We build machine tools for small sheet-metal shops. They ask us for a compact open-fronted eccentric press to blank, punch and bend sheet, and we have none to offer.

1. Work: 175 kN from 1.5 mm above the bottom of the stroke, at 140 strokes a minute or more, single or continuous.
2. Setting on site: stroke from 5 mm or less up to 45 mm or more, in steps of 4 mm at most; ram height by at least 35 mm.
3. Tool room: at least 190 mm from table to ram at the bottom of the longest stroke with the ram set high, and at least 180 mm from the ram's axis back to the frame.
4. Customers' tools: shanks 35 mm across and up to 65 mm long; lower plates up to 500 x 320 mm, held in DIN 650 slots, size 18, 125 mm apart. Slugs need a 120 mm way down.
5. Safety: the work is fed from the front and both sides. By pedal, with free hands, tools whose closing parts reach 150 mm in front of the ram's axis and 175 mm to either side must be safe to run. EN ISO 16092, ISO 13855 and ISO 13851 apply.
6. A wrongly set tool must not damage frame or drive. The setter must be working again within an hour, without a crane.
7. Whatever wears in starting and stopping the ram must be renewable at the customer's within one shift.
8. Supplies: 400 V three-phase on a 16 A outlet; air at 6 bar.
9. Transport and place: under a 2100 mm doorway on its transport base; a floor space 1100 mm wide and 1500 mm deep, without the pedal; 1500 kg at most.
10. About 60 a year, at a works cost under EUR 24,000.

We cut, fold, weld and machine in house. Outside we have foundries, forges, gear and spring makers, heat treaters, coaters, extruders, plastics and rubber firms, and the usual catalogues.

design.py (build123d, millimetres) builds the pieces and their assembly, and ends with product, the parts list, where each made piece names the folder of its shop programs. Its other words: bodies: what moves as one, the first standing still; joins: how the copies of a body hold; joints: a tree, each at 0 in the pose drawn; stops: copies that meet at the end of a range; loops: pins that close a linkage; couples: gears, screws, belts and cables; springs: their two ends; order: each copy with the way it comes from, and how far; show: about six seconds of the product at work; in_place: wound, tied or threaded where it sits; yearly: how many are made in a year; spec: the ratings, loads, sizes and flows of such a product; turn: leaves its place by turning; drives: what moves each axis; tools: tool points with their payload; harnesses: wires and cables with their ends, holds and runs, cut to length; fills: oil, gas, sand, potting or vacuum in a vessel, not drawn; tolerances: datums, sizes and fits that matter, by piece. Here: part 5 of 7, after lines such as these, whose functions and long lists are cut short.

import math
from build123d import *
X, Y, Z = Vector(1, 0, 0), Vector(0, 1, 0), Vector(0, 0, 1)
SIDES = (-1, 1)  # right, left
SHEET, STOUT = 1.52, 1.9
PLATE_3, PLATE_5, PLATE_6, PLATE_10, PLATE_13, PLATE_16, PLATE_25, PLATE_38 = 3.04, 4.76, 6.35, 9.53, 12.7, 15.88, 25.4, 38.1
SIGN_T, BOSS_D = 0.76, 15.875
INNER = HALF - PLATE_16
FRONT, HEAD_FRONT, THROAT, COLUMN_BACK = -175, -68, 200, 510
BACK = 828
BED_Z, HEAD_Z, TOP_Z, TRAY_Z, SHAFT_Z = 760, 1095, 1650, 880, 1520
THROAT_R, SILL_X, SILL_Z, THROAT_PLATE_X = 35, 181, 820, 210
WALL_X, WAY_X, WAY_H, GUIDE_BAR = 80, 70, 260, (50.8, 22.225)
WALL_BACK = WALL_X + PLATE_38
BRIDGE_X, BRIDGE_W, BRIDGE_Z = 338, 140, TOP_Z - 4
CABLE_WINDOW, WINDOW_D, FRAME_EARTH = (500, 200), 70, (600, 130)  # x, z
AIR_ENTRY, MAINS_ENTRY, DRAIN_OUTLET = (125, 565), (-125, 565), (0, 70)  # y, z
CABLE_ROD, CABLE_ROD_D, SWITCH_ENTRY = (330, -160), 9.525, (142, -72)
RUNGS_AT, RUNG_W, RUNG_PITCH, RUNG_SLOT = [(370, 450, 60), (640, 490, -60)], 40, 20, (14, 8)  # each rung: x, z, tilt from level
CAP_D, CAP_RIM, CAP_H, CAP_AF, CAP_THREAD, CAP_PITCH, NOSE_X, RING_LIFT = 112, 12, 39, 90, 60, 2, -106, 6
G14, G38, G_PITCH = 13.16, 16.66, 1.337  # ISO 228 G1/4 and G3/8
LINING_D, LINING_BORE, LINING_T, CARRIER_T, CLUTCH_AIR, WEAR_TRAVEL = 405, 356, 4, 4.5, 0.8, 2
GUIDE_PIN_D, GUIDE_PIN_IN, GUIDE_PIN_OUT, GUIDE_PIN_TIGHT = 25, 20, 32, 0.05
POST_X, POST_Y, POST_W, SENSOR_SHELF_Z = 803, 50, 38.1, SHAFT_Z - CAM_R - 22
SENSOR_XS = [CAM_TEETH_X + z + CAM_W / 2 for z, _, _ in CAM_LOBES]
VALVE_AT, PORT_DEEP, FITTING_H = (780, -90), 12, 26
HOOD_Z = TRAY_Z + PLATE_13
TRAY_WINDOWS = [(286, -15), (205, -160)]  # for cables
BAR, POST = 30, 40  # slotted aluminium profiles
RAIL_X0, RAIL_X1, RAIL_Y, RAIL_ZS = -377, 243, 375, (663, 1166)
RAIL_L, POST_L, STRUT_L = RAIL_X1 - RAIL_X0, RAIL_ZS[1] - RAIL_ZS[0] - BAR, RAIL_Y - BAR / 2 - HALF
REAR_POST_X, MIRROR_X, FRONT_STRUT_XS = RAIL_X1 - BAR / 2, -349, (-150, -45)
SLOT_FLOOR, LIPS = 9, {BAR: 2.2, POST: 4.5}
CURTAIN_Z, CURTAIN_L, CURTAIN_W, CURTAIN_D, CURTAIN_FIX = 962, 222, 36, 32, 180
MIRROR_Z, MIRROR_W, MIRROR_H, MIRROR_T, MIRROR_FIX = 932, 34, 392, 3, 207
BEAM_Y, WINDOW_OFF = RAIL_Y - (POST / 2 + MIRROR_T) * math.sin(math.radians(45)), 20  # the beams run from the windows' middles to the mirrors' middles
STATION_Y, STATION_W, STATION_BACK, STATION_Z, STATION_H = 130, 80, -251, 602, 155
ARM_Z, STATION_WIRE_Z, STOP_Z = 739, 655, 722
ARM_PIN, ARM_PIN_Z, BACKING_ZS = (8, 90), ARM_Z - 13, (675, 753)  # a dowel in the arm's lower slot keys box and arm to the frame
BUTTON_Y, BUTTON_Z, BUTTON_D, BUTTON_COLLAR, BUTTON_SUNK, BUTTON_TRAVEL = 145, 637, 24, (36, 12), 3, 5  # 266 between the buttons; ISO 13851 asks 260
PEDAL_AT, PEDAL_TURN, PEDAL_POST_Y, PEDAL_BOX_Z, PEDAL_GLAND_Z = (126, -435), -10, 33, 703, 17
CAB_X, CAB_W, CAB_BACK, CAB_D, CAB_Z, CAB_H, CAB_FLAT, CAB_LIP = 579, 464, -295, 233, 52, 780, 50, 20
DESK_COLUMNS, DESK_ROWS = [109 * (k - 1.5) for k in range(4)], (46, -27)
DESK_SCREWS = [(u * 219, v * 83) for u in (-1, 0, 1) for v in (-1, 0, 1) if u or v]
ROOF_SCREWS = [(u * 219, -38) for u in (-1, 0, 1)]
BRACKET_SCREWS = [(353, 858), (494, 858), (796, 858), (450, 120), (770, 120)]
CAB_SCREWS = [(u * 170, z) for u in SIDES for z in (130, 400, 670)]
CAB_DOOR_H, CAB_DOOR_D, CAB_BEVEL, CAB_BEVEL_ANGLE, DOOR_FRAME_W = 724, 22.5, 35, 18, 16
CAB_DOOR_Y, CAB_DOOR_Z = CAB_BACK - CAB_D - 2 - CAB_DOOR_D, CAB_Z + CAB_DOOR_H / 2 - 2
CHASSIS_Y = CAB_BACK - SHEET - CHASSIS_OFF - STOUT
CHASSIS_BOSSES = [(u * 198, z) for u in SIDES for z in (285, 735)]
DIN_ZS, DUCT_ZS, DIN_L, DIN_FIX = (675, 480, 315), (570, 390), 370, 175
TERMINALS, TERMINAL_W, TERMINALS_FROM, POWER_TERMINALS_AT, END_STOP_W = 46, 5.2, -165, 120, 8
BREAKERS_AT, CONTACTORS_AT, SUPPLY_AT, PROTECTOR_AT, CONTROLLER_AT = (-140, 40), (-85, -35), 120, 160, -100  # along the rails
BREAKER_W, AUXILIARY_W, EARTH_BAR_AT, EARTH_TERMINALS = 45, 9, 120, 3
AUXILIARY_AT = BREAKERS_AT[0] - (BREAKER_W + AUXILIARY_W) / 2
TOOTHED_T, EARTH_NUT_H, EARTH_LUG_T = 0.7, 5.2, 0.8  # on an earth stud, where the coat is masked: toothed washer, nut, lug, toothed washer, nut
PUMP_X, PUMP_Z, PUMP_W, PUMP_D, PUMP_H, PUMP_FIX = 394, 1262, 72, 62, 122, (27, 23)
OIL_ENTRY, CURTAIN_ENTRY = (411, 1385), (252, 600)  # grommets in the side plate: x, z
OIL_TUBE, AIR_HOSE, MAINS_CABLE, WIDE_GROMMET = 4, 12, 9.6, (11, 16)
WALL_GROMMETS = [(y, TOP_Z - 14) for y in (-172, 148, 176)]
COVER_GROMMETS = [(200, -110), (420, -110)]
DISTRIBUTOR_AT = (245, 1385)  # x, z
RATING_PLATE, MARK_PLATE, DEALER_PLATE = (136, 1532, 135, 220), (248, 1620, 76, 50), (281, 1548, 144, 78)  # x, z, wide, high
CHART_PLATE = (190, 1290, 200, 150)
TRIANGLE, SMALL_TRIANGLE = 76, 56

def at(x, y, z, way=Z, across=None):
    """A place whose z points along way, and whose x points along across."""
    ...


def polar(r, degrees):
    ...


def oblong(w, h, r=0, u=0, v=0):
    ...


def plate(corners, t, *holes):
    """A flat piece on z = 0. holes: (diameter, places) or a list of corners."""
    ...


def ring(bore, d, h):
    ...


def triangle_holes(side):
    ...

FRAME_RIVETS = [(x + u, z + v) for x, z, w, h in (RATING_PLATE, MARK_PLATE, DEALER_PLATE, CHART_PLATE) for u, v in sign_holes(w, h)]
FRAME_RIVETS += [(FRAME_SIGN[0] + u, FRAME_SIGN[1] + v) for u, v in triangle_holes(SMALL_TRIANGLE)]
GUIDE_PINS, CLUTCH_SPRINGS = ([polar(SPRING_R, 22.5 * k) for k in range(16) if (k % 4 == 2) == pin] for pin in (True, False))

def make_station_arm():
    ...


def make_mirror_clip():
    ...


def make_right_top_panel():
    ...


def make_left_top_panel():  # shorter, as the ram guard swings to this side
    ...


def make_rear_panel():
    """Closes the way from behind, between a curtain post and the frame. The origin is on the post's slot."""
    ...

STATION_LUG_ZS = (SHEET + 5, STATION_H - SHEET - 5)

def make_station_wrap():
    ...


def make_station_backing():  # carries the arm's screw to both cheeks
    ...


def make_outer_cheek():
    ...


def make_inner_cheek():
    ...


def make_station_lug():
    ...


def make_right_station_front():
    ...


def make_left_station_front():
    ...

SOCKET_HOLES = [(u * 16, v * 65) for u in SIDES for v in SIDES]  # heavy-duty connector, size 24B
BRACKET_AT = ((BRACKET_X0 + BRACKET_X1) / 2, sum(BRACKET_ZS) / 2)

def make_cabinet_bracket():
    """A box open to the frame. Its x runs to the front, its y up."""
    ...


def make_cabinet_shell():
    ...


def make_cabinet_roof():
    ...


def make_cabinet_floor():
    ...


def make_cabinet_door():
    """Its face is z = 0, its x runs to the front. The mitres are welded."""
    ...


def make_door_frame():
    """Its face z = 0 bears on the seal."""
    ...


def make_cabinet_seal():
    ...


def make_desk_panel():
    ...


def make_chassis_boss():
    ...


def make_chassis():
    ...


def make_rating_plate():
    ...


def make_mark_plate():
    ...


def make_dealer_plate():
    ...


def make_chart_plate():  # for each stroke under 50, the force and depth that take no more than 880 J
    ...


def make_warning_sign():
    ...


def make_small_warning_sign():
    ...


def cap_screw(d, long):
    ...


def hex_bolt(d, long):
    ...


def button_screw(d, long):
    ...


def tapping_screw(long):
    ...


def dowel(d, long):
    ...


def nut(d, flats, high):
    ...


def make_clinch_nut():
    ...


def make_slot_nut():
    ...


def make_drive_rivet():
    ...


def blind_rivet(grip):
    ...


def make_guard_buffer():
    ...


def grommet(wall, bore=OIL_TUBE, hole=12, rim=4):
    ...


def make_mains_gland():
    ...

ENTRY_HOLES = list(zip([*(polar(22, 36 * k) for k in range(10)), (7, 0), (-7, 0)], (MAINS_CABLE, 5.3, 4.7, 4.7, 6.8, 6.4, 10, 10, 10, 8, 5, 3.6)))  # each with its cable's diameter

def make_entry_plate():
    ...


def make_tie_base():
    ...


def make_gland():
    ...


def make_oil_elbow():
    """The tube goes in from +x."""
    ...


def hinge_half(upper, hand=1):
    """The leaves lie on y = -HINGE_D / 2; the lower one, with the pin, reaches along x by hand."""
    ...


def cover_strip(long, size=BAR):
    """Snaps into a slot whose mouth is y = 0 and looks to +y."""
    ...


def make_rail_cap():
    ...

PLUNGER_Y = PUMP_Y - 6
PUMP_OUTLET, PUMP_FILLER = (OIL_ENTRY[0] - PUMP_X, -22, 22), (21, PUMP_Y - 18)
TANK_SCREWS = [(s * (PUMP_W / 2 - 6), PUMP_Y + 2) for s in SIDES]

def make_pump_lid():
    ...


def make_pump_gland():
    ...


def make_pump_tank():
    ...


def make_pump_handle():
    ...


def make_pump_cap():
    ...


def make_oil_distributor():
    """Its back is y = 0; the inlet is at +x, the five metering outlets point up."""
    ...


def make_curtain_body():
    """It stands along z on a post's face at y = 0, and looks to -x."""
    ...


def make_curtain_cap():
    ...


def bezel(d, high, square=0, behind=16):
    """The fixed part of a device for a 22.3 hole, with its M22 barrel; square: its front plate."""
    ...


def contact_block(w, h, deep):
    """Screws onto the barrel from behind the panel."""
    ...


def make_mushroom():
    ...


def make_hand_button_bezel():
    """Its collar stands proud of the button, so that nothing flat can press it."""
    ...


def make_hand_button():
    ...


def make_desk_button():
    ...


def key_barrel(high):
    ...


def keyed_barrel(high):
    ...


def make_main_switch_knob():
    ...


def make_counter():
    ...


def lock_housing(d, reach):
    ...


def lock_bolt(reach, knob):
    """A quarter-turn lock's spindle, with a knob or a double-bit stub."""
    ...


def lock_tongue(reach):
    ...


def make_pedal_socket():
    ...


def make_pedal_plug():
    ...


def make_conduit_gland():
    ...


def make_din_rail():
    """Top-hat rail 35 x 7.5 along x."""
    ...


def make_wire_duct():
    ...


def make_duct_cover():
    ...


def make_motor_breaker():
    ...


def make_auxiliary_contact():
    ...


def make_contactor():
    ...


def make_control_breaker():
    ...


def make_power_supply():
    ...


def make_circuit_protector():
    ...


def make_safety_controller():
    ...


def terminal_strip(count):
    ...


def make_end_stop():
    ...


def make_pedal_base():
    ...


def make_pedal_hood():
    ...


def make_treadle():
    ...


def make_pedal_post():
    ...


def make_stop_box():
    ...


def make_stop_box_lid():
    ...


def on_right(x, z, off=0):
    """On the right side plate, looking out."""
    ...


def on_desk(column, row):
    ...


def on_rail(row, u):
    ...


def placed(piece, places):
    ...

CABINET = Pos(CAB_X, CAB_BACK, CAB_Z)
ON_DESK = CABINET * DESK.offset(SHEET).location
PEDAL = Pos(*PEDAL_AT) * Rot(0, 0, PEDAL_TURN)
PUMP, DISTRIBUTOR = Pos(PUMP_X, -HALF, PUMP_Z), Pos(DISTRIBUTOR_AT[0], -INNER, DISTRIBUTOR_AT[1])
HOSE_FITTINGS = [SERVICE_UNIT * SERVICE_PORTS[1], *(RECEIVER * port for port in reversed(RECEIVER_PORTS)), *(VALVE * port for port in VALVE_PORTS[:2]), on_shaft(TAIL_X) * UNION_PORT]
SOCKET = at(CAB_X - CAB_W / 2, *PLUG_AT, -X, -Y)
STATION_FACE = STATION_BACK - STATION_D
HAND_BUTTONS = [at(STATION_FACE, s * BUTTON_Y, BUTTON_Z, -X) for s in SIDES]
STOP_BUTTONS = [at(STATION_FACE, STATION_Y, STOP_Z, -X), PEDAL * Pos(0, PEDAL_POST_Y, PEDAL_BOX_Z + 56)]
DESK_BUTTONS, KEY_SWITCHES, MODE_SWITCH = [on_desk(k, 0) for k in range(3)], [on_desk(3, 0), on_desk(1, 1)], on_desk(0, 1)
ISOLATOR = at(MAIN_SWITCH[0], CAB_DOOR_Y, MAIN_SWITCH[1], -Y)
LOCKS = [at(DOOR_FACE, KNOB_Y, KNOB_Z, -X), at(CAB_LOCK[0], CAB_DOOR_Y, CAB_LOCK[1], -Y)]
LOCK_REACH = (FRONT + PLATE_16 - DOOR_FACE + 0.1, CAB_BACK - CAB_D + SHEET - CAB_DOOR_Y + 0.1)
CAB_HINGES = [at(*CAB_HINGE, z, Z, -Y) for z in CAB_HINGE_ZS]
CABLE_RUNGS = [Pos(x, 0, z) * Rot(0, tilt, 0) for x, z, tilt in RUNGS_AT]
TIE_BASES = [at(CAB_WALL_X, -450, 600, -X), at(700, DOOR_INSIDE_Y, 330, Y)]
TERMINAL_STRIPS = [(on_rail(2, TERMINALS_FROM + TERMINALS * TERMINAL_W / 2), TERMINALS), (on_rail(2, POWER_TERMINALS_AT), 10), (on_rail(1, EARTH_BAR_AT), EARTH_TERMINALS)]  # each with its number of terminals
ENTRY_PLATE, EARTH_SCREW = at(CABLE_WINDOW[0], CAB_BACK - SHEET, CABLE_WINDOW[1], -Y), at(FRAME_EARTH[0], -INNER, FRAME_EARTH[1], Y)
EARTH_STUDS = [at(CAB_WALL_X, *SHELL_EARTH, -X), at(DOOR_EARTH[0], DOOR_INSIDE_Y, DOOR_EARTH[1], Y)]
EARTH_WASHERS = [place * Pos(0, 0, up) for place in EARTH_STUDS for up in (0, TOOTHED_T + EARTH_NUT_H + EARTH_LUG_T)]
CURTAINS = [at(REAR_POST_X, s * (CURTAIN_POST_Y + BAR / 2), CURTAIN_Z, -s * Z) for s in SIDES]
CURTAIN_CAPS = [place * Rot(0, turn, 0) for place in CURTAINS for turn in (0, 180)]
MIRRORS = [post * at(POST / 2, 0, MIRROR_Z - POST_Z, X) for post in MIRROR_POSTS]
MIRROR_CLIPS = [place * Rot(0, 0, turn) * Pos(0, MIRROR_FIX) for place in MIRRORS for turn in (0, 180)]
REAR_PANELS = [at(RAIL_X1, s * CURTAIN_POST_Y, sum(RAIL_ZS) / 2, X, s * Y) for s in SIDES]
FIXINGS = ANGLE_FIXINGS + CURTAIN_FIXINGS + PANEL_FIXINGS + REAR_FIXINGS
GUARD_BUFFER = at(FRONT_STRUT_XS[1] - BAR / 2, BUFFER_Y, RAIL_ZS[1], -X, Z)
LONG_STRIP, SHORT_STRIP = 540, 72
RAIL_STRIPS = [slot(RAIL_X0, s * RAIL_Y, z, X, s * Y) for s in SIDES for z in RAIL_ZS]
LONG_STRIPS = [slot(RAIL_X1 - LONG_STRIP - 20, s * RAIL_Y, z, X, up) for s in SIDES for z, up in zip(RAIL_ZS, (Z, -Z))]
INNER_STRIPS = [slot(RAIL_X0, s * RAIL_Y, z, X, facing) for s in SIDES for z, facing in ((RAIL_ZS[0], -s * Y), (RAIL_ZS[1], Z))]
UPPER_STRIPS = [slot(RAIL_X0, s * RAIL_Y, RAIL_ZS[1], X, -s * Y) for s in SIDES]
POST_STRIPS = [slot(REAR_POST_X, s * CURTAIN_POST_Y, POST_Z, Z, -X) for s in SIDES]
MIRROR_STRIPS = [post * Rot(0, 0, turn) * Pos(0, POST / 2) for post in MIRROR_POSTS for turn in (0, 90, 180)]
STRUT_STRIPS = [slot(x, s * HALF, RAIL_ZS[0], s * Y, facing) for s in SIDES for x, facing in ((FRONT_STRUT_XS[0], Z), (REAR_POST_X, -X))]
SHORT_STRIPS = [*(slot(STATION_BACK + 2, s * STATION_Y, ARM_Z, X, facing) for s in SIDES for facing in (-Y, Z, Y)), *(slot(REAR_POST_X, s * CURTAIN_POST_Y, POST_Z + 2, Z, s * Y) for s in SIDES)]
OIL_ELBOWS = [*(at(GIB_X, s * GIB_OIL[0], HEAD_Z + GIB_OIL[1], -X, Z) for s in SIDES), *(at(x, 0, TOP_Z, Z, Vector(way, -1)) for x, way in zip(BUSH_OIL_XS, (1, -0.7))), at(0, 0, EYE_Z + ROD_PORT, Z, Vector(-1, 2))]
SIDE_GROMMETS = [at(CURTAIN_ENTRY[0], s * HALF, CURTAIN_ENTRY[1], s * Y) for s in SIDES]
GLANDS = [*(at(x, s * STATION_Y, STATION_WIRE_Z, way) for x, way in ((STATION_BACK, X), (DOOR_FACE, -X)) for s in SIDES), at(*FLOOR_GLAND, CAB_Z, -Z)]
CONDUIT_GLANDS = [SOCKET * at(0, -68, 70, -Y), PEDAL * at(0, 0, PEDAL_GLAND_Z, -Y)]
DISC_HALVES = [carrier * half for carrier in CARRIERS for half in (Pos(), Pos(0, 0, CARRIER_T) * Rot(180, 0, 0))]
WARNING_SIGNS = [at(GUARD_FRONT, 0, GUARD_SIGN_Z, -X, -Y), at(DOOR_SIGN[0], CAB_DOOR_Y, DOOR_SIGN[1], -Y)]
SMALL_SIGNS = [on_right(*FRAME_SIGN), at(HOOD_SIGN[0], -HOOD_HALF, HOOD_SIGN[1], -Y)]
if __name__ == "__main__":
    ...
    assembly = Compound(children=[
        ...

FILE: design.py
        *placed(button_screw(8, 40), [at(MIRROR_X, s * RAIL_Y, z + up * (BAR / 2 - SLOT_FLOOR), up * Z) for z, up in zip(RAIL_ZS, SIDES) for s in SIDES]),  # Mirror post screw
        *placed(plate(oblong(MIRROR_W, MIRROR_H, 3), MIRROR_T), MIRRORS),  # Mirror
        *placed(make_mirror_clip(), MIRROR_CLIPS),  # Mirror clip
        *placed(button_screw(5, 16), [clip * Pos(0, 0, 7) for clip in MIRROR_CLIPS]),  # Clip screw
        *placed(make_slot_nut(), [*(place * Pos(0, 0, -LIPS[BAR]) for place in FIXINGS), *(clip * Pos(0, 0, -LIPS[POST]) for clip in MIRROR_CLIPS), GUARD_BUFFER * Pos(0, 0, -LIPS[BAR])]),  # Slot nut
        GUARD_BUFFER * make_guard_buffer(),  # Guard buffer-1
        *placed(button_screw(5, 12), [place * Pos(0, 0, 4) for place in FIXINGS]),  # Slot screw
        *placed(make_curtain_body(), CURTAINS),  # Curtain body
        *placed(plate(oblong(20, CURTAIN_L), 2), [place * at(-CURTAIN_W / 2, -WINDOW_OFF, 0, X) for place in CURTAINS]),  # Curtain window
        *placed(make_curtain_cap(), CURTAIN_CAPS),  # Curtain cap
        Pos(0, 0, RAIL_ZS[1] + BAR / 2) * make_right_top_panel(),  # Right top panel-1
        Pos(0, 0, RAIL_ZS[1] + BAR / 2) * make_left_top_panel(),  # Left top panel-1
        *placed(make_rear_panel(), REAR_PANELS),  # Rear panel
        *placed(make_rail_cap(), [at(x, s * RAIL_Y, z, way) for x, way in ((RAIL_X0, -X), (RAIL_X1, X)) for s in SIDES for z in RAIL_ZS]),  # Rail cap
        *placed(cover_strip(RAIL_L), RAIL_STRIPS),  # Rail strip
        *placed(cover_strip(LONG_STRIP), LONG_STRIPS),  # Long strip
        *placed(cover_strip(210), INNER_STRIPS),  # Inner strip
        *placed(cover_strip(315), UPPER_STRIPS),  # Upper strip
        *placed(cover_strip(POST_L), POST_STRIPS),  # Post strip
        *placed(cover_strip(POST_L, POST), MIRROR_STRIPS),  # Mirror post strip
        *placed(cover_strip(STRUT_L), STRUT_STRIPS),  # Strut strip
        *placed(cover_strip(SHORT_STRIP), SHORT_STRIPS),  # Short strip

        *placed(make_station_arm(), [at(STATION_BACK, s * STATION_Y, ARM_Z, X) for s in SIDES]),  # Station arm
        *placed(cap_screw(6, 90), [at(STATION_BACK - SHEET - PLATE_5, s * STATION_Y, ARM_Z, -X) for s in SIDES]),  # Arm screw
        *placed(dowel(*ARM_PIN), [at(STATION_BACK - SHEET - PLATE_5 / 2, s * STATION_Y, ARM_PIN_Z, X) for s in SIDES]),  # Arm pin
        *placed(make_station_backing(), [at(STATION_BACK - SHEET - PLATE_5, s * STATION_Y, STATION_Z, X) for s in SIDES]),  # Station backing
        *placed(make_station_wrap(), [Pos(STATION_BACK, s * STATION_Y, STATION_Z) for s in SIDES]),  # Station wrap
        *placed(make_outer_cheek(), [at(STATION_BACK, s * (STATION_Y + (STATION_W - SHEET) / 2) + SHEET / 2, STATION_Z, -Y) for s in SIDES]),  # Outer cheek
        *placed(make_inner_cheek(), [at(STATION_BACK, s * (STATION_Y - (STATION_W - SHEET) / 2) + SHEET / 2, STATION_Z, -Y) for s in SIDES]),  # Inner cheek
        *placed(make_station_lug(), [at(STATION_FACE + SHEET, s * STATION_Y, STATION_Z + z, X) for s in SIDES for z in STATION_LUG_ZS]),  # Station lug
        at(STATION_FACE, -STATION_Y, STATION_Z, X) * make_right_station_front(),  # Right station front-1
        at(STATION_FACE, STATION_Y, STATION_Z, X) * make_left_station_front(),  # Left station front-1
        *placed(button_screw(4, 8), [at(STATION_FACE, s * STATION_Y + u * 28, STATION_Z + z, -X) for s in SIDES for u in SIDES for z in STATION_LUG_ZS]),  # Station screw
        *placed(make_hand_button_bezel(), HAND_BUTTONS),  # Hand button bezel
        *placed(make_hand_button(), HAND_BUTTONS),  # Hand button
        *placed(bezel(29.5, 14), STOP_BUTTONS),  # Stop button bezel
        *placed(make_mushroom(), STOP_BUTTONS),  # Stop button
        *placed(contact_block(30, 40, 45), [*HAND_BUTTONS, STOP_BUTTONS[0], *DESK_BUTTONS, *KEY_SWITCHES, MODE_SWITCH]),  # Contact block
        *placed(make_gland(), GLANDS),  # Gland
        *placed(nut(16, 20, 5), [gland * at(0, 0, -SHEET, -Z) for gland in GLANDS]),  # Gland nut
        PEDAL * make_pedal_base(),  # Pedal base-1
        PEDAL * make_pedal_hood(),  # Pedal hood-1
        PEDAL * make_treadle(),  # Treadle-1
        PEDAL * Pos(0, PEDAL_POST_Y, 76) * make_pedal_post(),  # Pedal post-1
        PEDAL * Pos(0, PEDAL_POST_Y, PEDAL_BOX_Z) * make_stop_box(),  # Stop box-1
        PEDAL * Pos(0, PEDAL_POST_Y, PEDAL_BOX_Z + 28) * make_stop_box_lid(),  # Stop box lid-1

        at(BRACKET_AT[0], CAB_BACK, BRACKET_AT[1], Y, -X) * make_cabinet_bracket(),  # Cabinet bracket-1
        *placed(hex_bolt(6, 16), [on_right(x, z, STOUT) for x, z in BRACKET_SCREWS]),  # Bracket bolt
        *placed(make_clinch_nut(), [CABINET * at(u, STOUT, z, Y) for u, z in CAB_SCREWS]),  # Bracket nut
        *placed(cap_screw(6, 12), [CABINET * at(u, -SHEET, z, -Y) for u, z in CAB_SCREWS]),  # Cabinet screw
        CABINET * make_cabinet_shell(),  # Cabinet shell-1
        CABINET * make_cabinet_roof(),  # Cabinet roof-1
        CABINET * make_cabinet_floor(),  # Cabinet floor-1
        *placed(hinge_half(False, -1), CAB_HINGES),  # Cabinet hinge pin
        *placed(hinge_half(True, -1), CAB_HINGES),  # Cabinet hinge socket
        at(CAB_X, CAB_BACK - CAB_D, CAB_DOOR_Z, -Y) * make_cabinet_seal(),  # Cabinet seal-1
        at(CAB_X, CAB_DOOR_Y, CAB_DOOR_Z, Y, -X) * make_cabinet_door(),  # Cabinet door-1
        at(CAB_X, CAB_DOOR_Y + CAB_DOOR_D, CAB_DOOR_Z, -Y) * make_door_frame(),  # Door frame-1
        LOCKS[1] * lock_housing(30, LOCK_REACH[1]),  # Lock housing-1
        LOCKS[1] * lock_bolt(LOCK_REACH[1], False),  # Lock spindle-1
        LOCKS[1] * Pos(0, 0, -LOCK_REACH[1]) * lock_tongue(102),  # Lock tongue-1
        ISOLATOR * bezel(58, 12, 68),  # Main switch plate-1
        ISOLATOR * make_main_switch_knob(),  # Main switch knob-1
        ISOLATOR * contact_block(52, 62, 70),  # Main switch body-1
        ON_DESK * Pos(0, 0, -SHEET) * make_desk_panel(),  # Desk panel-1
        *placed(tapping_screw(9.5), [*(ON_DESK * Pos(u, v) for u, v in DESK_SCREWS), *(CABINET * Pos(u, v, CAB_H) for u, v in ROOF_SCREWS)]),  # Desk screw
        *placed(bezel(29.5, 3), DESK_BUTTONS),  # Desk button bezel
        DESK_BUTTONS[0] * make_desk_button(),  # Motor start button-1
        DESK_BUTTONS[1] * make_desk_button(),  # Motor stop button-1
        DESK_BUTTONS[2] * make_desk_button(),  # Reset button-1
        *placed(bezel(29, 24), KEY_SWITCHES),  # Key switch bezel
        KEY_SWITCHES[0] * keyed_barrel(24),  # Control key-1
        KEY_SWITCHES[1] * key_barrel(24),  # Key barrel-1
        MODE_SWITCH * bezel(28, 12, 48),  # Mode switch plate-1
        MODE_SWITCH * keyed_barrel(12),  # Mode key-1
        on_desk(2, 1) * make_counter(),  # Counter-1
        SOCKET * make_pedal_socket(),  # Pedal socket-1
        *placed(tapping_screw(13), [SOCKET * Pos(u, v, 4) for u, v in SOCKET_HOLES]),  # Socket screw
        SOCKET * make_pedal_plug(),  # Pedal plug-1
        *placed(make_conduit_gland(), CONDUIT_GLANDS),  # Conduit gland
        *placed(make_tie_base(), TIE_BASES),  # Tie base
        *placed(button_screw(6, 16), [place * at(0, 0, -SHEET, -Z) for place in EARTH_STUDS]),  # Earth stud
        *placed(ring(6.4, 11, TOOTHED_T), EARTH_WASHERS),  # Earth washer
        *placed(nut(6, 10, EARTH_NUT_H), [place * Pos(0, 0, TOOTHED_T) for place in EARTH_WASHERS]),  # Earth nut
        *placed(make_chassis_boss(), [at(CAB_X + u, CAB_BACK - SHEET, z, -Y) for u, z in CHASSIS_BOSSES]),  # Chassis boss
        at(CAB_X, CHASSIS_Y + STOUT, 0, -Y) * make_chassis(),  # Chassis-1
        *placed(cap_screw(6, 12), [at(CAB_X + u, CHASSIS_Y, z, -Y) for u, z in CHASSIS_BOSSES]),  # Chassis screw
        *placed(make_din_rail(), [at(CAB_X, CHASSIS_Y, z, -Y) for z in DIN_ZS]),  # DIN rail
        *placed(make_wire_duct(), [at(CAB_X, CHASSIS_Y, z, -Y) for z in DUCT_ZS]),  # Wire duct
        *placed(tapping_screw(9.5), [at(CAB_X + s * DIN_FIX, CHASSIS_Y - 1, z, -Y) for s in SIDES for z in DIN_ZS + DUCT_ZS]),  # Rail screw
        *placed(make_duct_cover(), [at(CAB_X, CHASSIS_Y, z, -Y) for z in DUCT_ZS]),  # Duct cover
        on_rail(0, BREAKERS_AT[0]) * make_motor_breaker(),  # Motor breaker-1
        on_rail(0, AUXILIARY_AT) * make_auxiliary_contact(),  # Auxiliary contact-1
        *placed(make_contactor(), [on_rail(0, u) for u in CONTACTORS_AT]),  # Contactor
        on_rail(0, BREAKERS_AT[1]) * make_control_breaker(),  # Control breaker-1
        on_rail(0, SUPPLY_AT) * make_power_supply(),  # Power supply-1
        on_rail(0, PROTECTOR_AT) * make_circuit_protector(),  # Circuit protector-1
        on_rail(1, CONTROLLER_AT) * make_safety_controller(),  # Safety controller-1
        TERMINAL_STRIPS[0][0] * terminal_strip(TERMINALS),  # Control terminals-1
        TERMINAL_STRIPS[1][0] * terminal_strip(10),  # Power terminals-1
        TERMINAL_STRIPS[2][0] * terminal_strip(EARTH_TERMINALS),  # Earth terminals-1
        *placed(make_end_stop(), [place * Pos(s * (count * TERMINAL_W + END_STOP_W) / 2) for place, count in TERMINAL_STRIPS for s in SIDES]),  # End stop
        ENTRY_PLATE * make_entry_plate(),  # Entry plate-1
        on_right(*CABLE_WINDOW) * grommet(PLATE_16, WINDOW_D - 4, WINDOW_D),  # Window grommet-1
        EARTH_SCREW * Pos(0, 0, 0.8) * cap_screw(6, 10),  # Earth screw-1

        PUMP * make_pump_lid(),  # Pump lid-1
        PUMP * Pos(0, PLUNGER_Y, 4) * make_pump_gland(),  # Pump gland-1
        PUMP * make_pump_tank(),  # Pump tank-1
        PUMP * make_pump_handle(),  # Pump handle-1
        PUMP * Pos(*PUMP_FILLER, 4) * make_pump_cap(),  # Pump cap-1
        *placed(tapping_screw(13), [PUMP * Pos(*p, 4) for p in TANK_SCREWS]),  # Tank screw
        *placed(ring(6.1, 11.8, 1.6), [PUMP * at(s * PUMP_FIX[0], -3, PUMP_FIX[1], -Y) for s in SIDES]),  # Pump lock washer
        *placed(button_screw(6, 12), [PUMP * at(s * PUMP_FIX[0], -4.6, PUMP_FIX[1], -Y) for s in SIDES]),  # Pump screw
        DISTRIBUTOR * make_oil_distributor(),  # Oil distributor-1
        *placed(cap_screw(5, 25), [at(DISTRIBUTOR_AT[0] + s * 30, 18 - INNER, DISTRIBUTOR_AT[1] - 10, Y) for s in SIDES]),  # Distributor screw
        *placed(make_oil_elbow(), OIL_ELBOWS),  # Oil elbow
        on_right(*OIL_ENTRY) * grommet(PLATE_16, OIL_TUBE + 2, rim=8),  # Pump grommet-1
        *placed(grommet(PLATE_16, *WIDE_GROMMET), SIDE_GROMMETS),  # Side grommet
        *placed(grommet(PLATE_38), [at(WALL_X, y, z, -X) for y, z in WALL_GROMMETS]),  # Wall grommet
        *placed(grommet(STOUT), [Pos(x, y, BRIDGE_Z + STOUT) for x, y in COVER_GROMMETS]),  # Cover grommet
        *placed(grommet(PLATE_25, *WIDE_GROMMET), [at(THROAT_PLATE_X, s * STATION_Y, STATION_WIRE_Z, -X) for s in SIDES]),  # Throat grommet
        Pos(*SWITCH_ENTRY, BRIDGE_Z + STOUT) * grommet(STOUT, *WIDE_GROMMET),  # Conduit grommet-1
        at(BACK, *AIR_ENTRY, X) * grommet(PLATE_10, AIR_HOSE + 1, WIDE_GROMMET[1]),  # Hose grommet-1
        at(BACK, *MAINS_ENTRY, X) * make_mains_gland(),  # Mains gland-1
        on_right(*RATING_PLATE[:2]) * make_rating_plate(),  # Rating plate-1
        on_right(*MARK_PLATE[:2]) * make_mark_plate(),  # Mark plate-1
        on_right(*DEALER_PLATE[:2]) * make_dealer_plate(),  # Dealer plate-1
        on_right(*CHART_PLATE[:2]) * make_chart_plate(),  # Chart plate-1
        *placed(make_warning_sign(), WARNING_SIGNS),  # Warning sign
        *placed(make_small_warning_sign(), SMALL_SIGNS),  # Small warning sign
        *placed(make_drive_rivet(), [on_right(x, z, SIGN_T) for x, z in FRAME_RIVETS]),  # Drive rivet
        *placed(blind_rivet(SIGN_T + SHEET), [place * Pos(u, v, SIGN_T) for place in WARNING_SIGNS for u, v in triangle_holes(TRIANGLE)]),  # Sign rivet
        *placed(blind_rivet(SIGN_T + STOUT), [SMALL_SIGNS[1] * Pos(u, v, SIGN_T) for u, v in triangle_holes(SMALL_TRIANGLE)]),  # Hood rivet
    ])

# ---- Product
GREY, BLUE, CREAM, YELLOW = "#b4b8bc paint", "#0b5cb0 paint", "#e2e1d9 paint", "#f6c812 paint"
BLACKENED, BLACK, ZINC = "blackened steel", "black plastic", "zinc steel"
S235, DC01, C45, CRMO, BRONZE = "mild steel S235", "steel DC01", "steel C45", "alloy steel 42CrMo4", "bronze CuSn12"
MOTOR = "three-phase motor, frame 100L B3, 2.2 kW, 1430 rpm, 400 V 5 A"
UNION = "rotary air union G3/8, 10 bar"
PRESS_VALVE = "monitored double 3/2 press safety valve G3/8, exhaust G1/2, 2 x 24 V 8 W"
AIR_SERVICE = "air service unit G3/8, filter-regulator with gauge, lubricator, 1700 L/min"
BALL_VALVE = "venting ball valve G3/8, male to female, lockable, 15 bar"
FOOT_SWITCH = "hooded safety foot switch with carrying post and stop box, 2 NO + 2 NC, 24 V"
OIL_PUMP = "hand oil pump 0.5 L, pull handle with spring return, 15 bar"
CURTAIN = "light curtain bar, 14 mm resolution, 220 high, type 4, 24 V, with swivel brackets"
CONNECTOR = "heavy-duty connector 24B, panel housing with two levers and side-entry hood"
HAND, STOP = "guarded push button 22 mm, recessed in its collar, momentary", "emergency stop button 22 mm, 40 mm head, twist release"
LIT_BUTTON, KEY_SWITCH, MODE = "illuminated push button 22 mm, 24 V, momentary", "panel key switch 22 mm, 2 positions, maintained", "key selector 22 mm, 4 positions, plate 48 x 48"
ISOLATING = "main switch 25 A, 3-pole, 400 V, lockable, central mounting"
KNOB_LOCK, BIT_LOCK, HINGE = "quarter-turn latch with knob", "quarter-turn latch, double bit", "weld-on hinge 10 x 40 with leaves"


def c(name, *numbers):
    """Copies' names: c("Pin", 3) is Pin-1 to Pin-3, c("Pin", 2, 3) is Pin-2 and Pin-3."""
    return [f"{name}-{k}" for k in range(numbers[0] if len(numbers) > 1 else 1, numbers[-1] + 1)]


def one(names):
    return [f"{name}-1" for name in names.split(", ")]


def thread(male, d, pitch, start, end):
    start, end = ((0, 0, p) if isinstance(p, (int, float)) else p for p in (start, end))
    return {"male": male, "d": d, "pitch": pitch, "from": start, "to": end}


def tapped(places, d, pitch=G_PITCH):
    return [thread(False, d, pitch, tuple(place.position), tuple((place * Pos(0, 0, -PORT_DEEP)).position)) for place in places]


def seat(d, z, size, ra=0.8, x=0, **more):
    """A round fit of a piece whose axis is z."""
    return {"at": [x, 0, z], "d": d, "size": size, "ra": ra, **more}


def level(r, z, within):
    """A plane face of such a piece, at the radius r."""
    return {"at": [*polar(r, 20), z], "place": within}


def pin_holes(z, size):
    return [{"at": [u, v, z], "d": GUIDE_PIN_D, "size": size, "position": 0.08} for u, v in GUIDE_PINS]


def gauged(name, face, *features):
    """face: a point where the piece seats; the first feature is its register."""
    first = features[0]
    register = [*polar(first["d"] / 2, 45), first["at"][2]]
    return {name: {"general": "ISO 2768-mK", "datums": [list(face), register], "features": list(features)}}


def made(names, material, finish, **more):
    return {name: {"folder": name.lower().replace(" ", "_"), "material": material, "finish": finish, **more} for name in names.split(", ")}


def standard(names, size, finish=ZINC):
    return {name: {"bought": size, "finish": finish} for name in names.split(", ")}


def unit(name, sold_as, material, finish, grams, *threads, **more):
    return {name: {"bought": sold_as, "material": material, "finish": finish, "grams": grams, **({"threads": list(threads)} if threads else {}), **more}}


def put(names, way=None, travel=40):
    return {"put": one(names) if isinstance(names, str) else names, **({"from": way, "travel": travel} if way else {})}


def led(names, *moves):
    return {**put(names), "path": list(moves)}


def put_each(name, places, first=1, travel=20, way=Z, then=()):
    """Each copy comes along its own axis."""
    return [led([f"{name}-{k}"], Plane(place).from_local_coords(way * travel) - place.position, *then) for k, place in enumerate(places, first)]


def slot_nuts(places, first, *then):
    return [{**step, "turn": {"at": place.position, "axis": Plane(place).z_dir, "angle": 90}} for step, place in zip(put_each("Slot nut", places, first, 40, then=then), places)]


def group(name, steps, way, travel):
    return [{"group": name, "steps": steps}, put([f"@{name}"], way, travel)]


def lined_half(k):
    """Half of a disc gets its linings and its bush, and goes in sideways."""
    half = Plane(DISC_HALVES[k - 1])
    steps = [put([HALF_DISCS[k - 1]]), put([f"Lining-{2 * k - 1}"], -half.z_dir), put([f"Lining-{2 * k}"], half.z_dir), put([f"Eye bush-{k}"], -X), put([f"Circlip-{k}"], X)]
    return group(f"lined half {k}", steps, half.y_dir, 220)


def joined(kind, first, others):
    return [[other, first, kind] for other in others]


def joint(name, kind, on, place, span=None, moves=None, **more):
    return {"name": name, "type": kind, "on": on, "moves": moves or name, "at": place.position, "axis": Plane(place).z_dir, **({"range": span} if span else {}), **more}


BARREL = thread(True, 22, 1.5, -1, -16)
G14_NIPPLE, G38_NIPPLE = (thread(True, d, G_PITCH, 0, -8) for d in (G14, G38))
CROSS_PLATES = "Throat plate, Bed plate, Front plate, Slug floor, Throat sill, Throat ceiling, Head wall, Rear wall, Lifting bridge, Motor shelf, Floor plate, Rear plate"
STRIPS = [  # name, length, places, the copies that they snap into
    ("Rail strip", RAIL_L, RAIL_STRIPS, [f"{r} rail-{k}" for k in (1, 2) for r in ("Lower", "Upper")]),
    ("Long strip", LONG_STRIP, LONG_STRIPS, [f"{r} rail-{k}" for k in (1, 2) for r in ("Lower", "Upper")]),
    ("Inner strip", 210, INNER_STRIPS, [f"{r} rail-{k}" for k in (1, 2) for r in ("Lower", "Upper")]),
    ("Upper strip", 315, UPPER_STRIPS, c("Upper rail", 2)),
    ("Post strip", POST_L, POST_STRIPS, c("Curtain post", 2)),
    ("Mirror post strip", POST_L, MIRROR_STRIPS, [f"Mirror post-{k}" for k in (1, 1, 1, 2, 2, 2)]),
    ("Strut strip", STRUT_L, STRUT_STRIPS, [f"Strut-{k}" for k in (1, 2, 5, 6)]),
    ("Short strip", SHORT_STRIP, SHORT_STRIPS, [f"Station arm-{k}" for k in (1, 1, 1, 2, 2, 2)] + c("Curtain post", 2)),
]
RAIL_DEVICES = [one("Motor breaker, Auxiliary contact, Control breaker, Power supply, Circuit protector") + c("Contactor", 2), one("Safety controller, Earth terminals") + c("End stop", 5, 6),
                one("Control terminals, Power terminals") + c("End stop", 4)]
HALF_DISCS = c("Brake disc", 2) + c("Clutch disc", 2)
FLIP = Rot(180, 0, 0)
AS_SET = {"stroke setting": 0, "ram adjustment": 0}
BOTH_HANDS = {"right button": BUTTON_TRAVEL, "left button": BUTTON_TRAVEL, "clutch": CLUTCH_AIR}
GUARD_FREE = {"guard screw": 360 * 24}
UNLOCKED = {"cap nut": 360 * RING_LIFT / CAP_PITCH}


# ---- Cables, hoses and oil tubes
def end(on, by, place, **more):
    return {"on": on, "by": by, "at": place.position, "out": Plane(place).z_dir, "row": Plane(place).x_dir, **more}


def grip(by, place):
    return {"by": by, "at": place.position, "along": Plane(place).z_dir}


def way_length(points):
    return sum((Vector(b) - Vector(a)).length for a, b in zip(points, points[1:]))


def on_rod(z, side, d):
    return {"tie": "Cable rod-1", "at": Vector(*CABLE_ROD, z) + side * ((CABLE_ROD_D + d) / 2 + 0.2), "along": Z}


def on_rung(k, web, d):
    rung = CABLE_RUNGS[k - 1]
    return {"tie": f"Cable rung-{k}", "at": (rung * Pos(0, web * RUNG_PITCH, PLATE_6 + d / 2 + 0.2)).position, "along": Plane(rung).x_dir}


def named_holds(way):
    """The holds on a way by their names, and the way through those names."""
    return {f"hold {k}": step for k, step in enumerate(way) if isinstance(step, dict)}, [f"hold {k}" if isinstance(step, dict) else step for k, step in enumerate(way)]


def line(name, after, first, way, last, cable, bare=0, **how):
    """One cable or hose. way: free lengths, points and holds in turn; its first steps may be bare of the cover."""
    holds, via = named_holds(["a", *way, "b"])
    runs = [{"via": via[:bare + 1]}] * bool(bare) + [{"via": via[bare:], **how}]
    return {"name": name, "after": after, "ends": {"a": first, "b": last}, "holds": holds, "runs": runs, "cables": [{"from": "a", "to": "b", **cable}]}


def cores(kind, d, nets, amps, colours="brown, blue, black, white, grey, pink, green, yellow", pins=None):
    """pins: those of a plug at the first end, by colour."""
    return {"kind": kind, "d": d, "cores": [[net, str(pins[colour] if pins else k), str(k), colour, amps] for k, (net, colour) in enumerate(zip(nets.split(", "), colours.split(", ")), 1)]}


M12_PINS = {"brown": 1, "blue": 3, "black": 4}  # IEC 60947-5-2: +24 V, 0 V, output
FIELD = {  # the control terminals in their order, and their nets
    "left station": "Test A, Left NO, Test B, Left NC, Stop A0, Stop A1, Stop B0, Stop B1", "right station": "Test B, Right NO, Test A, Right NC",
    "sender": "+24V, 0V", "receiver": "+24V, 0V, Curtain A, Curtain B", "guard switch": "+24V, 0V, Guard A, Guard B",
    "top sensor": "+24V, 0V, Top", "run-up sensor": "+24V, 0V, Run-up", "pressure switch": "+24V, Air", "valve": "Valve A, Valve B, 0V",
    "pedal": "Test A, Pedal NO, Test B, Pedal NC, Stop A1, Stop A2, Stop B1, Stop B2"}


def clamps(on, row, u, v, pitch=TERMINAL_W, deep=20):
    """A row of screw clamps on the upper or lower face of a rail device."""
    return end(on, "ferrule", on_rail(row, u) * at(0, v, deep, Y * math.copysign(1, v)), pitch=pitch)


def terminals(name, side=-1):
    counts = [len(nets.split(", ")) for nets in FIELD.values()]
    k = list(FIELD).index(name)
    return clamps("Control terminals-1", 2, TERMINALS_FROM + (sum(counts[:k]) + counts[k] / 2) * TERMINAL_W, 24 * side)


def power_terminals(first, count, side=-1):
    return clamps("Power terminals-1", 2, POWER_TERMINALS_AT + (first - 6 + count / 2) * TERMINAL_W, 24 * side)


def into_cabinet(place, target):
    """Through the frame's window and one of the entry plate's holes, and up to the terminals."""
    hole, to = ENTRY_PLATE * Pos(*ENTRY_HOLES[place][0]), target["at"]
    x, _, z = hole.position
    inside = [(x, CAB_BACK - 18, z), ((x + 2 * to.X) / 3, to.Y - 30, z + 10), (to.X, to.Y - 5, to.Z - 45)]
    return [(x - 15, 45 - INNER, z + 25), (x, -INNER, z), grip("Entry plate-1", hole), round(1.06 * way_length([hole.position, *inside, to])), *inside]


def field_cable(name, start, way, place, kind, d, pins=None, **how):
    return line(f"{name.capitalize()} cable", "Rail cap-8", start, [*way, *into_cabinet(place, terminals(name))], terminals(name), cores(kind, d, FIELD[name], 0.7, pins=pins), **how)


def station_wires(name, k, web, place, size, lengths, blocks):
    """blocks: each contact block's copy, place and free length to the gland."""
    y, target = SIDES[k - 1] * STATION_Y, terminals(name)
    wires = zip(FIELD[name].split(", "), [f"{block_}.{pin}" for block_, _, _ in blocks for pin in range(1, 5)])
    entry, inside = named_holds([on_rung(1, web, ENTRY_HOLES[place][1]), lengths[2], (440, -90, 320), *into_cabinet(place, target)])
    return {"name": f"{name.capitalize()} wires", "after": "Arm screw-2",
            "ends": {"rail": target, **{block_: end(block_, "ferrule", at(*(button.position + (30, 0, up * 20)), up * Z, Y), pitch=6) for (block_, button, _), up in zip(blocks, (1, -1))}},
            "holds": {"box": grip(f"Gland-{k}", GLANDS[k - 1] * Pos(0, 0, 7)), "apron": grip(f"Gland-{k + 2}", GLANDS[k + 1] * Pos(0, 0, 7)), **entry},
            "runs": [*([block_, long, "box"] for block_, _, long in blocks), {"via": ["box", lengths[0], "apron"], "cover": "sleeve"},
                     {"via": ["apron", lengths[1], (FRONT + 30, y, STATION_WIRE_Z), (THROAT_PLATE_X - 30, y, STATION_WIRE_Z), (THROAT_PLATE_X + 45, y, STATION_WIRE_Z), (325, y / 2 - 30, 570), *inside, "rail"], "cover": "sleeve"}],
            "wires": [[net, start, f"rail.{pin}", f"{size} mm2 blue", 0.1] for pin, (net, start) in enumerate(wires, 1)]}


def air_hose(name, k, way):
    """From the fitting k to the next."""
    first, last = (end(f"Hose fitting-{n}", "fitting", HOSE_FITTINGS[n - 1] * Pos(0, 0, FITTING_H)) for n in (k, k + 1))
    return line(name, "Valve screw-2", first, way, last, {"kind": "blue PU hose 12x9", "d": AIR_HOSE})


def oil_tube(name, first, way, last):
    return line(name, "Cover grommet-2", end(first[0], "fitting", first[1]), way, end(last[0], "fitting", last[1]), {"kind": "white PU hose 4x2.5", "d": OIL_TUBE})


def oil_feed(name, outlet, way, elbow):
    return oil_tube(name, ("Oil distributor-1", DISTRIBUTOR * Pos(20 * outlet, 10, 32)), way, (f"Oil elbow-{elbow}", OIL_ELBOWS[elbow - 1] * at(18, 0, 10, X)))


def in_wall(k):
    y, z = WALL_GROMMETS[k - 1]
    return [(WALL_BACK + 15, y, z), grip(f"Wall grommet-{k}", at(WALL_X + PLATE_38 / 2, y, z, -X))]


def in_cover(k):
    x, y = COVER_GROMMETS[k - 1]
    return [(x, y, BRIDGE_Z - 40), grip(f"Cover grommet-{k}", Pos(x, y, BRIDGE_Z + STOUT))]


def curtain_cable(name, k, lengths, inside, place):
    s = SIDES[k - 1]
    start = end(f"Curtain cap-{k + 1}", "lead", at(REAR_POST_X + CURTAIN_W / 2, s * BEAM_Y, 826, Vector(1, 0, -1.5), Y))
    way = [lengths[0], (283, s * 380, 745), {"at": (280, s * 376, 690), "along": (-1, -s * 0.4, -1)}, lengths[1], {"tie": f"Strut-{4 * k - 2}", "at": (RAIL_X1 + 5.3, s * 274, RAIL_ZS[0] - 8), "along": Y},
           lengths[2], (CURTAIN_ENTRY[0], s * 230, CURTAIN_ENTRY[1]), (CURTAIN_ENTRY[0], s * 175, CURTAIN_ENTRY[1]), *inside]
    return field_cable(name, start, way, place, "yellow 4x0.25 cable", 4.5, bare=3, cover="conduit 7")


def sensor_cable(name, k, lengths, place):
    x, (hole_x, hole_y) = SENSOR_XS[k - 1], TRAY_WINDOWS[0]
    ties = [{"tie": "Sensor post-1", "at": (POST_X + SIDES[k - 1] * 10, POST_Y - POST_W / 2 - 2.6, z), "along": Z} for z in (1320 - 10 * k, 1175 - 10 * k, 1030 - 10 * k)]
    way = [lengths[0], ties[0], lengths[1], ties[1], lengths[1], ties[2], lengths[2], *((COLUMN_BACK + hole_x + SIDES[k - 1] * 4, hole_y, z) for z in (HOOD_Z + 10, TRAY_Z - 30)), (720, -20 * k, 650), on_rung(2, -1 - k, 4.7), lengths[3], (550, -55 - 20 * k, 360)]
    return field_cable(name, end(f"Cam sensor-{k}", "M12 4", at(x, 0, SENSOR_SHELF_Z + PLATE_5 - 44, -Z), exit=Y, keyed="labelled"), way, place, "3x0.34 cable", 4.7, M12_PINS)


def run(slack, *via, **how):
    return slack, via, how


def links(pins):
    """A net's wires: each from a clamp of its own where it has a bar, or else chained from end to end."""
    bar = [pin for pin in pins if pin.startswith("bar")]
    return zip(bar, [pin for pin in pins if pin not in bar]) if bar else zip(pins, pins[1:])


def loom(name, ends, holds, runs, size, amps):
    """Single wires. ends: each end with its nets. Each run is cut to its way and its slack."""
    places, pins = {key: Vector(it["at"]) for key, it in [*((key, it) for key, (it, _) in ends.items()), *holds.items()]}, {}
    for key, (_, nets) in ends.items():
        for pin, net in enumerate(nets.split(", "), 1):
            pins.setdefault(net, []).append(f"{key}.{pin}")
    ways = [[places[a], *map(Vector, points), places[b]] for _, (a, *points, b), _ in runs]
    return {"name": name, "after": "Chassis screw-4", "ends": {key: it for key, (it, _) in ends.items()}, "holds": holds,
            "runs": [{"via": [via[0], round(way_length(way) + slack), *via[1:]], **how} for (slack, via, how), way in zip(runs, ways)],
            "wires": [[net, a, b, "2.5 mm2 green-yellow" if net == "PE" else size, amps] for net, chain in pins.items() for a, b in links(chain)]}


def ducted(name, ends, deep, side, size, amps, more_ends=(), more_holds=(), more_runs=()):
    """A loom through both ducts, so deep in them, and round their ends on one side. Each end drops through the nearest slot."""
    holds, runs, y = {}, [], CHASSIS_Y - deep
    for label, z, duct in zip(("upper", "lower"), DUCT_ZS, c("Wire duct", 2)):
        slots = {key: 20 * round((it["at"].X - CAB_X) / 20) for key, (it, _) in ends.items() if abs(it["at"].Z - z) < 90}
        stations = [*sorted(set(slots.values()), reverse=side < 0), side * 180]
        names = [*(f"{label} {u}" for u in stations[:-1]), label]
        holds |= {key: {"at": (CAB_X + u, y, z), "along": X} for key, u in zip(names, stations)}
        runs += [run(6, key, f"{label} {u}") for key, u in slots.items()] + [run(1, a, b, cover="ties", **{"in": duct}) for a, b in zip(names, names[1:])]
    runs.append(run(10, "upper", *((CAB_X + side * 208, y, z) for z in (DUCT_ZS[0] - 25, DUCT_ZS[1] + 25)), "lower", cover="spiral"))
    return loom(name, ends | dict(more_ends), holds | dict(more_holds), [*runs, *more_runs], size, amps)


def power_wiring():
    ends = {
        "mains": (power_terminals(7, 4, 1), "L1, L2, L3, PE"), "motor": (power_terminals(1, 4, 1), "U, V, W, PE"), "frame": (power_terminals(5, 1, 1), "PE"),
        **{key: (clamps("Earth terminals-1", 1, EARTH_BAR_AT, v), ", ".join(["PE"] * EARTH_TERMINALS)) for key, v in (("bar in", -24), ("bar out", 24))},
        "supply": (clamps("Power supply-1", 0, SUPPLY_AT, -62.5, 7.5), "F1, F2, PE"), "fuse out": (clamps("Control breaker-1", 0, BREAKERS_AT[1], -42.5, 17.8), "F1, F2"),
        "breaker out": (clamps("Motor breaker-1", 0, BREAKERS_AT[0], -45, 14), "T1, T2, T3"),
        "contactors in": (clamps("Contactor-2", 0, CONTACTORS_AT[1], -29, 9), "T1, T2, T3"), "contactors out": (clamps("Contactor-1", 0, CONTACTORS_AT[0], -29, 9), "U, V, W")}
    more = {
        "breaker in": (clamps("Motor breaker-1", 0, BREAKERS_AT[0], 45, 14), "S1, S2, S3"), "fuse in": (clamps("Control breaker-1", 0, BREAKERS_AT[1], 42.5, 17.8), "S1, S2"),
        "switch in": (end("Main switch body-1", "ferrule", ISOLATOR * at(0, -31, -25, -Y), pitch=14), "L1, L2, L3"),
        "switch out": (end("Main switch body-1", "ferrule", ISOLATOR * at(0, -31, -55, -Y), pitch=14), "S1, S2, S3"),
        **{f"earth {k}": ({**end(f"Earth stud-{k}", "ring M6", place * Pos(0, 0, TOOTHED_T + EARTH_NUT_H)), "out": Z, "row": Plane(place).z_dir}, "PE") for k, place in enumerate(EARTH_STUDS, 1)}}
    holds = {"top": {"at": (CAB_X + 75, CHASSIS_Y - 30, 765), "along": X},
             **{key: {"tie": f"Tie base-{k}", "at": (place * Pos(0, 0, 11)).position, "along": Z} for k, (key, place) in enumerate(zip(("wall", "door"), TIE_BASES), 1)}}
    runs = [run(0, "upper", (785, CHASSIS_Y - 25, 600), (775, CHASSIS_Y - 30, 760), "top"), run(15, "top", "fuse in"), run(12, "top", (480, CHASSIS_Y - 30, 770), "breaker in"),
            run(15, "upper", (790, -370, 610), (797, -420, 650), "wall"), run(40, "wall", (780, -440, 480), (720, -470, 420), "door", cover="spiral"),
            *(run(0, "door", (690, y, 280), (605, y, 280), key) for key, y in (("switch in", -524), ("switch out", -496))), run(0, "door", (700, -530, 275), (758, -535, 205), "earth 2"), run(5, "lower", (795, -380, 400), "earth 1")]
    return ducted("Power wiring", ends, 22, 1, "1.5 mm2 black", 5, more, holds, runs)


def frame_earth():
    ends = {"frame": ({**end("Earth screw-1", "ring M6", EARTH_SCREW), "out": Z, "row": Y}, "PE"), "rail": (power_terminals(5, 1), "PE")}
    before, window, entry, _, *inside = into_cabinet(11, ends["rail"][0])
    return loom("Frame earth", ends, {"entry": entry}, [run(0, "frame", (590, -175, 190), (540, -140, 232), before, window, "entry"), run(12, "entry", *inside, "rail")], "2.5 mm2 black", 5.5)


def contactor_links():
    ends = {f"contactor {k}": (clamps(f"Contactor-{k}", 0, u, 29, 9), "K1, K2, K3") for k, u in enumerate(CONTACTORS_AT, 1)}
    return loom("Contactor links", ends, {}, [run(5, "contactor 1", (CAB_X + sum(CONTACTORS_AT) / 2, CHASSIS_Y - 28, DIN_ZS[0] + 80), "contactor 2")], "1.5 mm2 black", 5)


def controller_clamps(u, v):
    return clamps("Safety controller-1", 1, CONTROLLER_AT + u, v, 5, 45)


def control_wiring():
    mirrors = ("+24V, Mirror", "Mirror, Dropped")  # the contactors' break contacts in series: a welded one bars the next start
    ends = {
        "supply": (clamps("Power supply-1", 0, SUPPLY_AT, -62.5, 7.5, 45), "Unfused, 0V"),
        "protector": (clamps("Circuit protector-1", 0, PROTECTOR_AT, -45, 3.5, 35), "Unfused, 0V, +24V"),
        **{f"coil {k}": (clamps(f"Contactor-{k}", 0, CONTACTORS_AT[k - 1], -29, 9, 42), f"Coil {k}, {mirrors[k - 1]}, 0V") for k in (2, 1)},
        "safe outputs": (controller_clamps(50, 50), "Valve A, Valve B, Coil 1, Coil 2"),
        "test outputs": (controller_clamps(25, 50), "+24V, 0V, Test A, Test B, Stop A0, Stop B0"),
        "hand inputs": (controller_clamps(-40, -50), "Left NO, Left NC, Right NO, Right NC, Pedal NO, Pedal NC"),
        "guard inputs": (controller_clamps(0, -50), "Curtain A, Curtain B, Guard A, Guard B, Stop A2, Stop B2"),
        "press inputs": (controller_clamps(40, -50), "Top, Run-up, Air, Dropped"),
        **{name: (terminals(name, 1), nets) for name, nets in FIELD.items()},
        "earth link": (power_terminals(6, 1, 1), "0V")}
    return ducted("Control wiring", ends, 42, -1, "0.5 mm2 blue", 0.7)


def desk_wiring():
    devices = [("Contact block-4", 0, 0, "White, 0V, +24V, Start"), ("Contact block-9", 0, 1, "+24V, Single, Continuous, Setting"),
               ("Contact block-5", 1, 0, "Red, 0V, Control on, Motor on"), ("Contact block-8", 1, 1, "+24V, Pedal on, Hands on"),
               ("Contact block-6", 2, 0, "Yellow, 0V, +24V, Reset"), ("Counter-1", 2, 1, "Count, 0V"), ("Contact block-7", 3, 0, "+24V, Control on")]
    ends = {"controller": (controller_clamps(-25, 50), "+24V, 0V, White, Red, Yellow, Count, Single, Continuous, Setting, Pedal on, Hands on, Start, Motor hold, Reset"),
            "breaker": (clamps("Auxiliary contact-1", 0, AUXILIARY_AT, 45, 4, 42), "Motor on, Motor hold"),
            **{copy: (end(copy, "ferrule", on_desk(column, row) * at(0, 0, -50 if copy == "Counter-1" else -45, -Z), pitch=7), nets) for copy, column, row, nets in devices}}
    holds = {f"column {k}": {"at": (ON_DESK * Pos(u - 20, 10, -105)).position, "along": X} for k, u in enumerate(DESK_COLUMNS[:3])}
    runs = [run(50, "controller", (440, -400, 580), (385, -450, 630), "column 0", cover="spiral"), run(2, "column 0", "column 1"), run(2, "column 1", "column 2"),
            run(15, "column 0", (385, -385, 745), "breaker"),
            *(run(10, f"column {min(column, 2)}", copy) for copy, column, _, _ in devices)]
    return loom("Desk wiring", ends, holds, runs, "0.5 mm2 blue", 0.1)


def socket_wiring():
    ends = {"socket": (end("Pedal socket-1", "ferrule", SOCKET * at(0, 0, -14, -Z, Y), pitch=6.7), FIELD["pedal"]), "rail": (terminals("pedal"), FIELD["pedal"])}
    return loom("Socket wiring", ends, {}, [run(10, "socket", (520, -455, 200), (610, -380, 215), "rail", cover="spiral")], "0.5 mm2 blue", 0.1)


PHASES = "brown, black, grey, green-yellow"
PEDAL_CONDUIT = [*((x, y, 11) for x, y in ((124, -520), (156, -599), (220, -662), (309, -705), (415, -711), (511, -669), (570, -600), (584, -520), (560, -440), (495, -390), (410, -385), (325, -410),
                                         (266, -453), (246, -500), (259, -550), (302, -583), (361, -579), (405, -545), (428, -490))),
                 (412, -435, 24), *((x, y, 33) for x, y in ((365, -405), (315, -412), (278, -448), (267, -495), (290, -545), (337, -574), (390, -568), (432, -534))),
                 (468, -475, 30), (474, -405, 33), (438, -350, 24), (370, -330, 11), (300, -345, 11), (258, -392, 25), (258, -440, 68)]
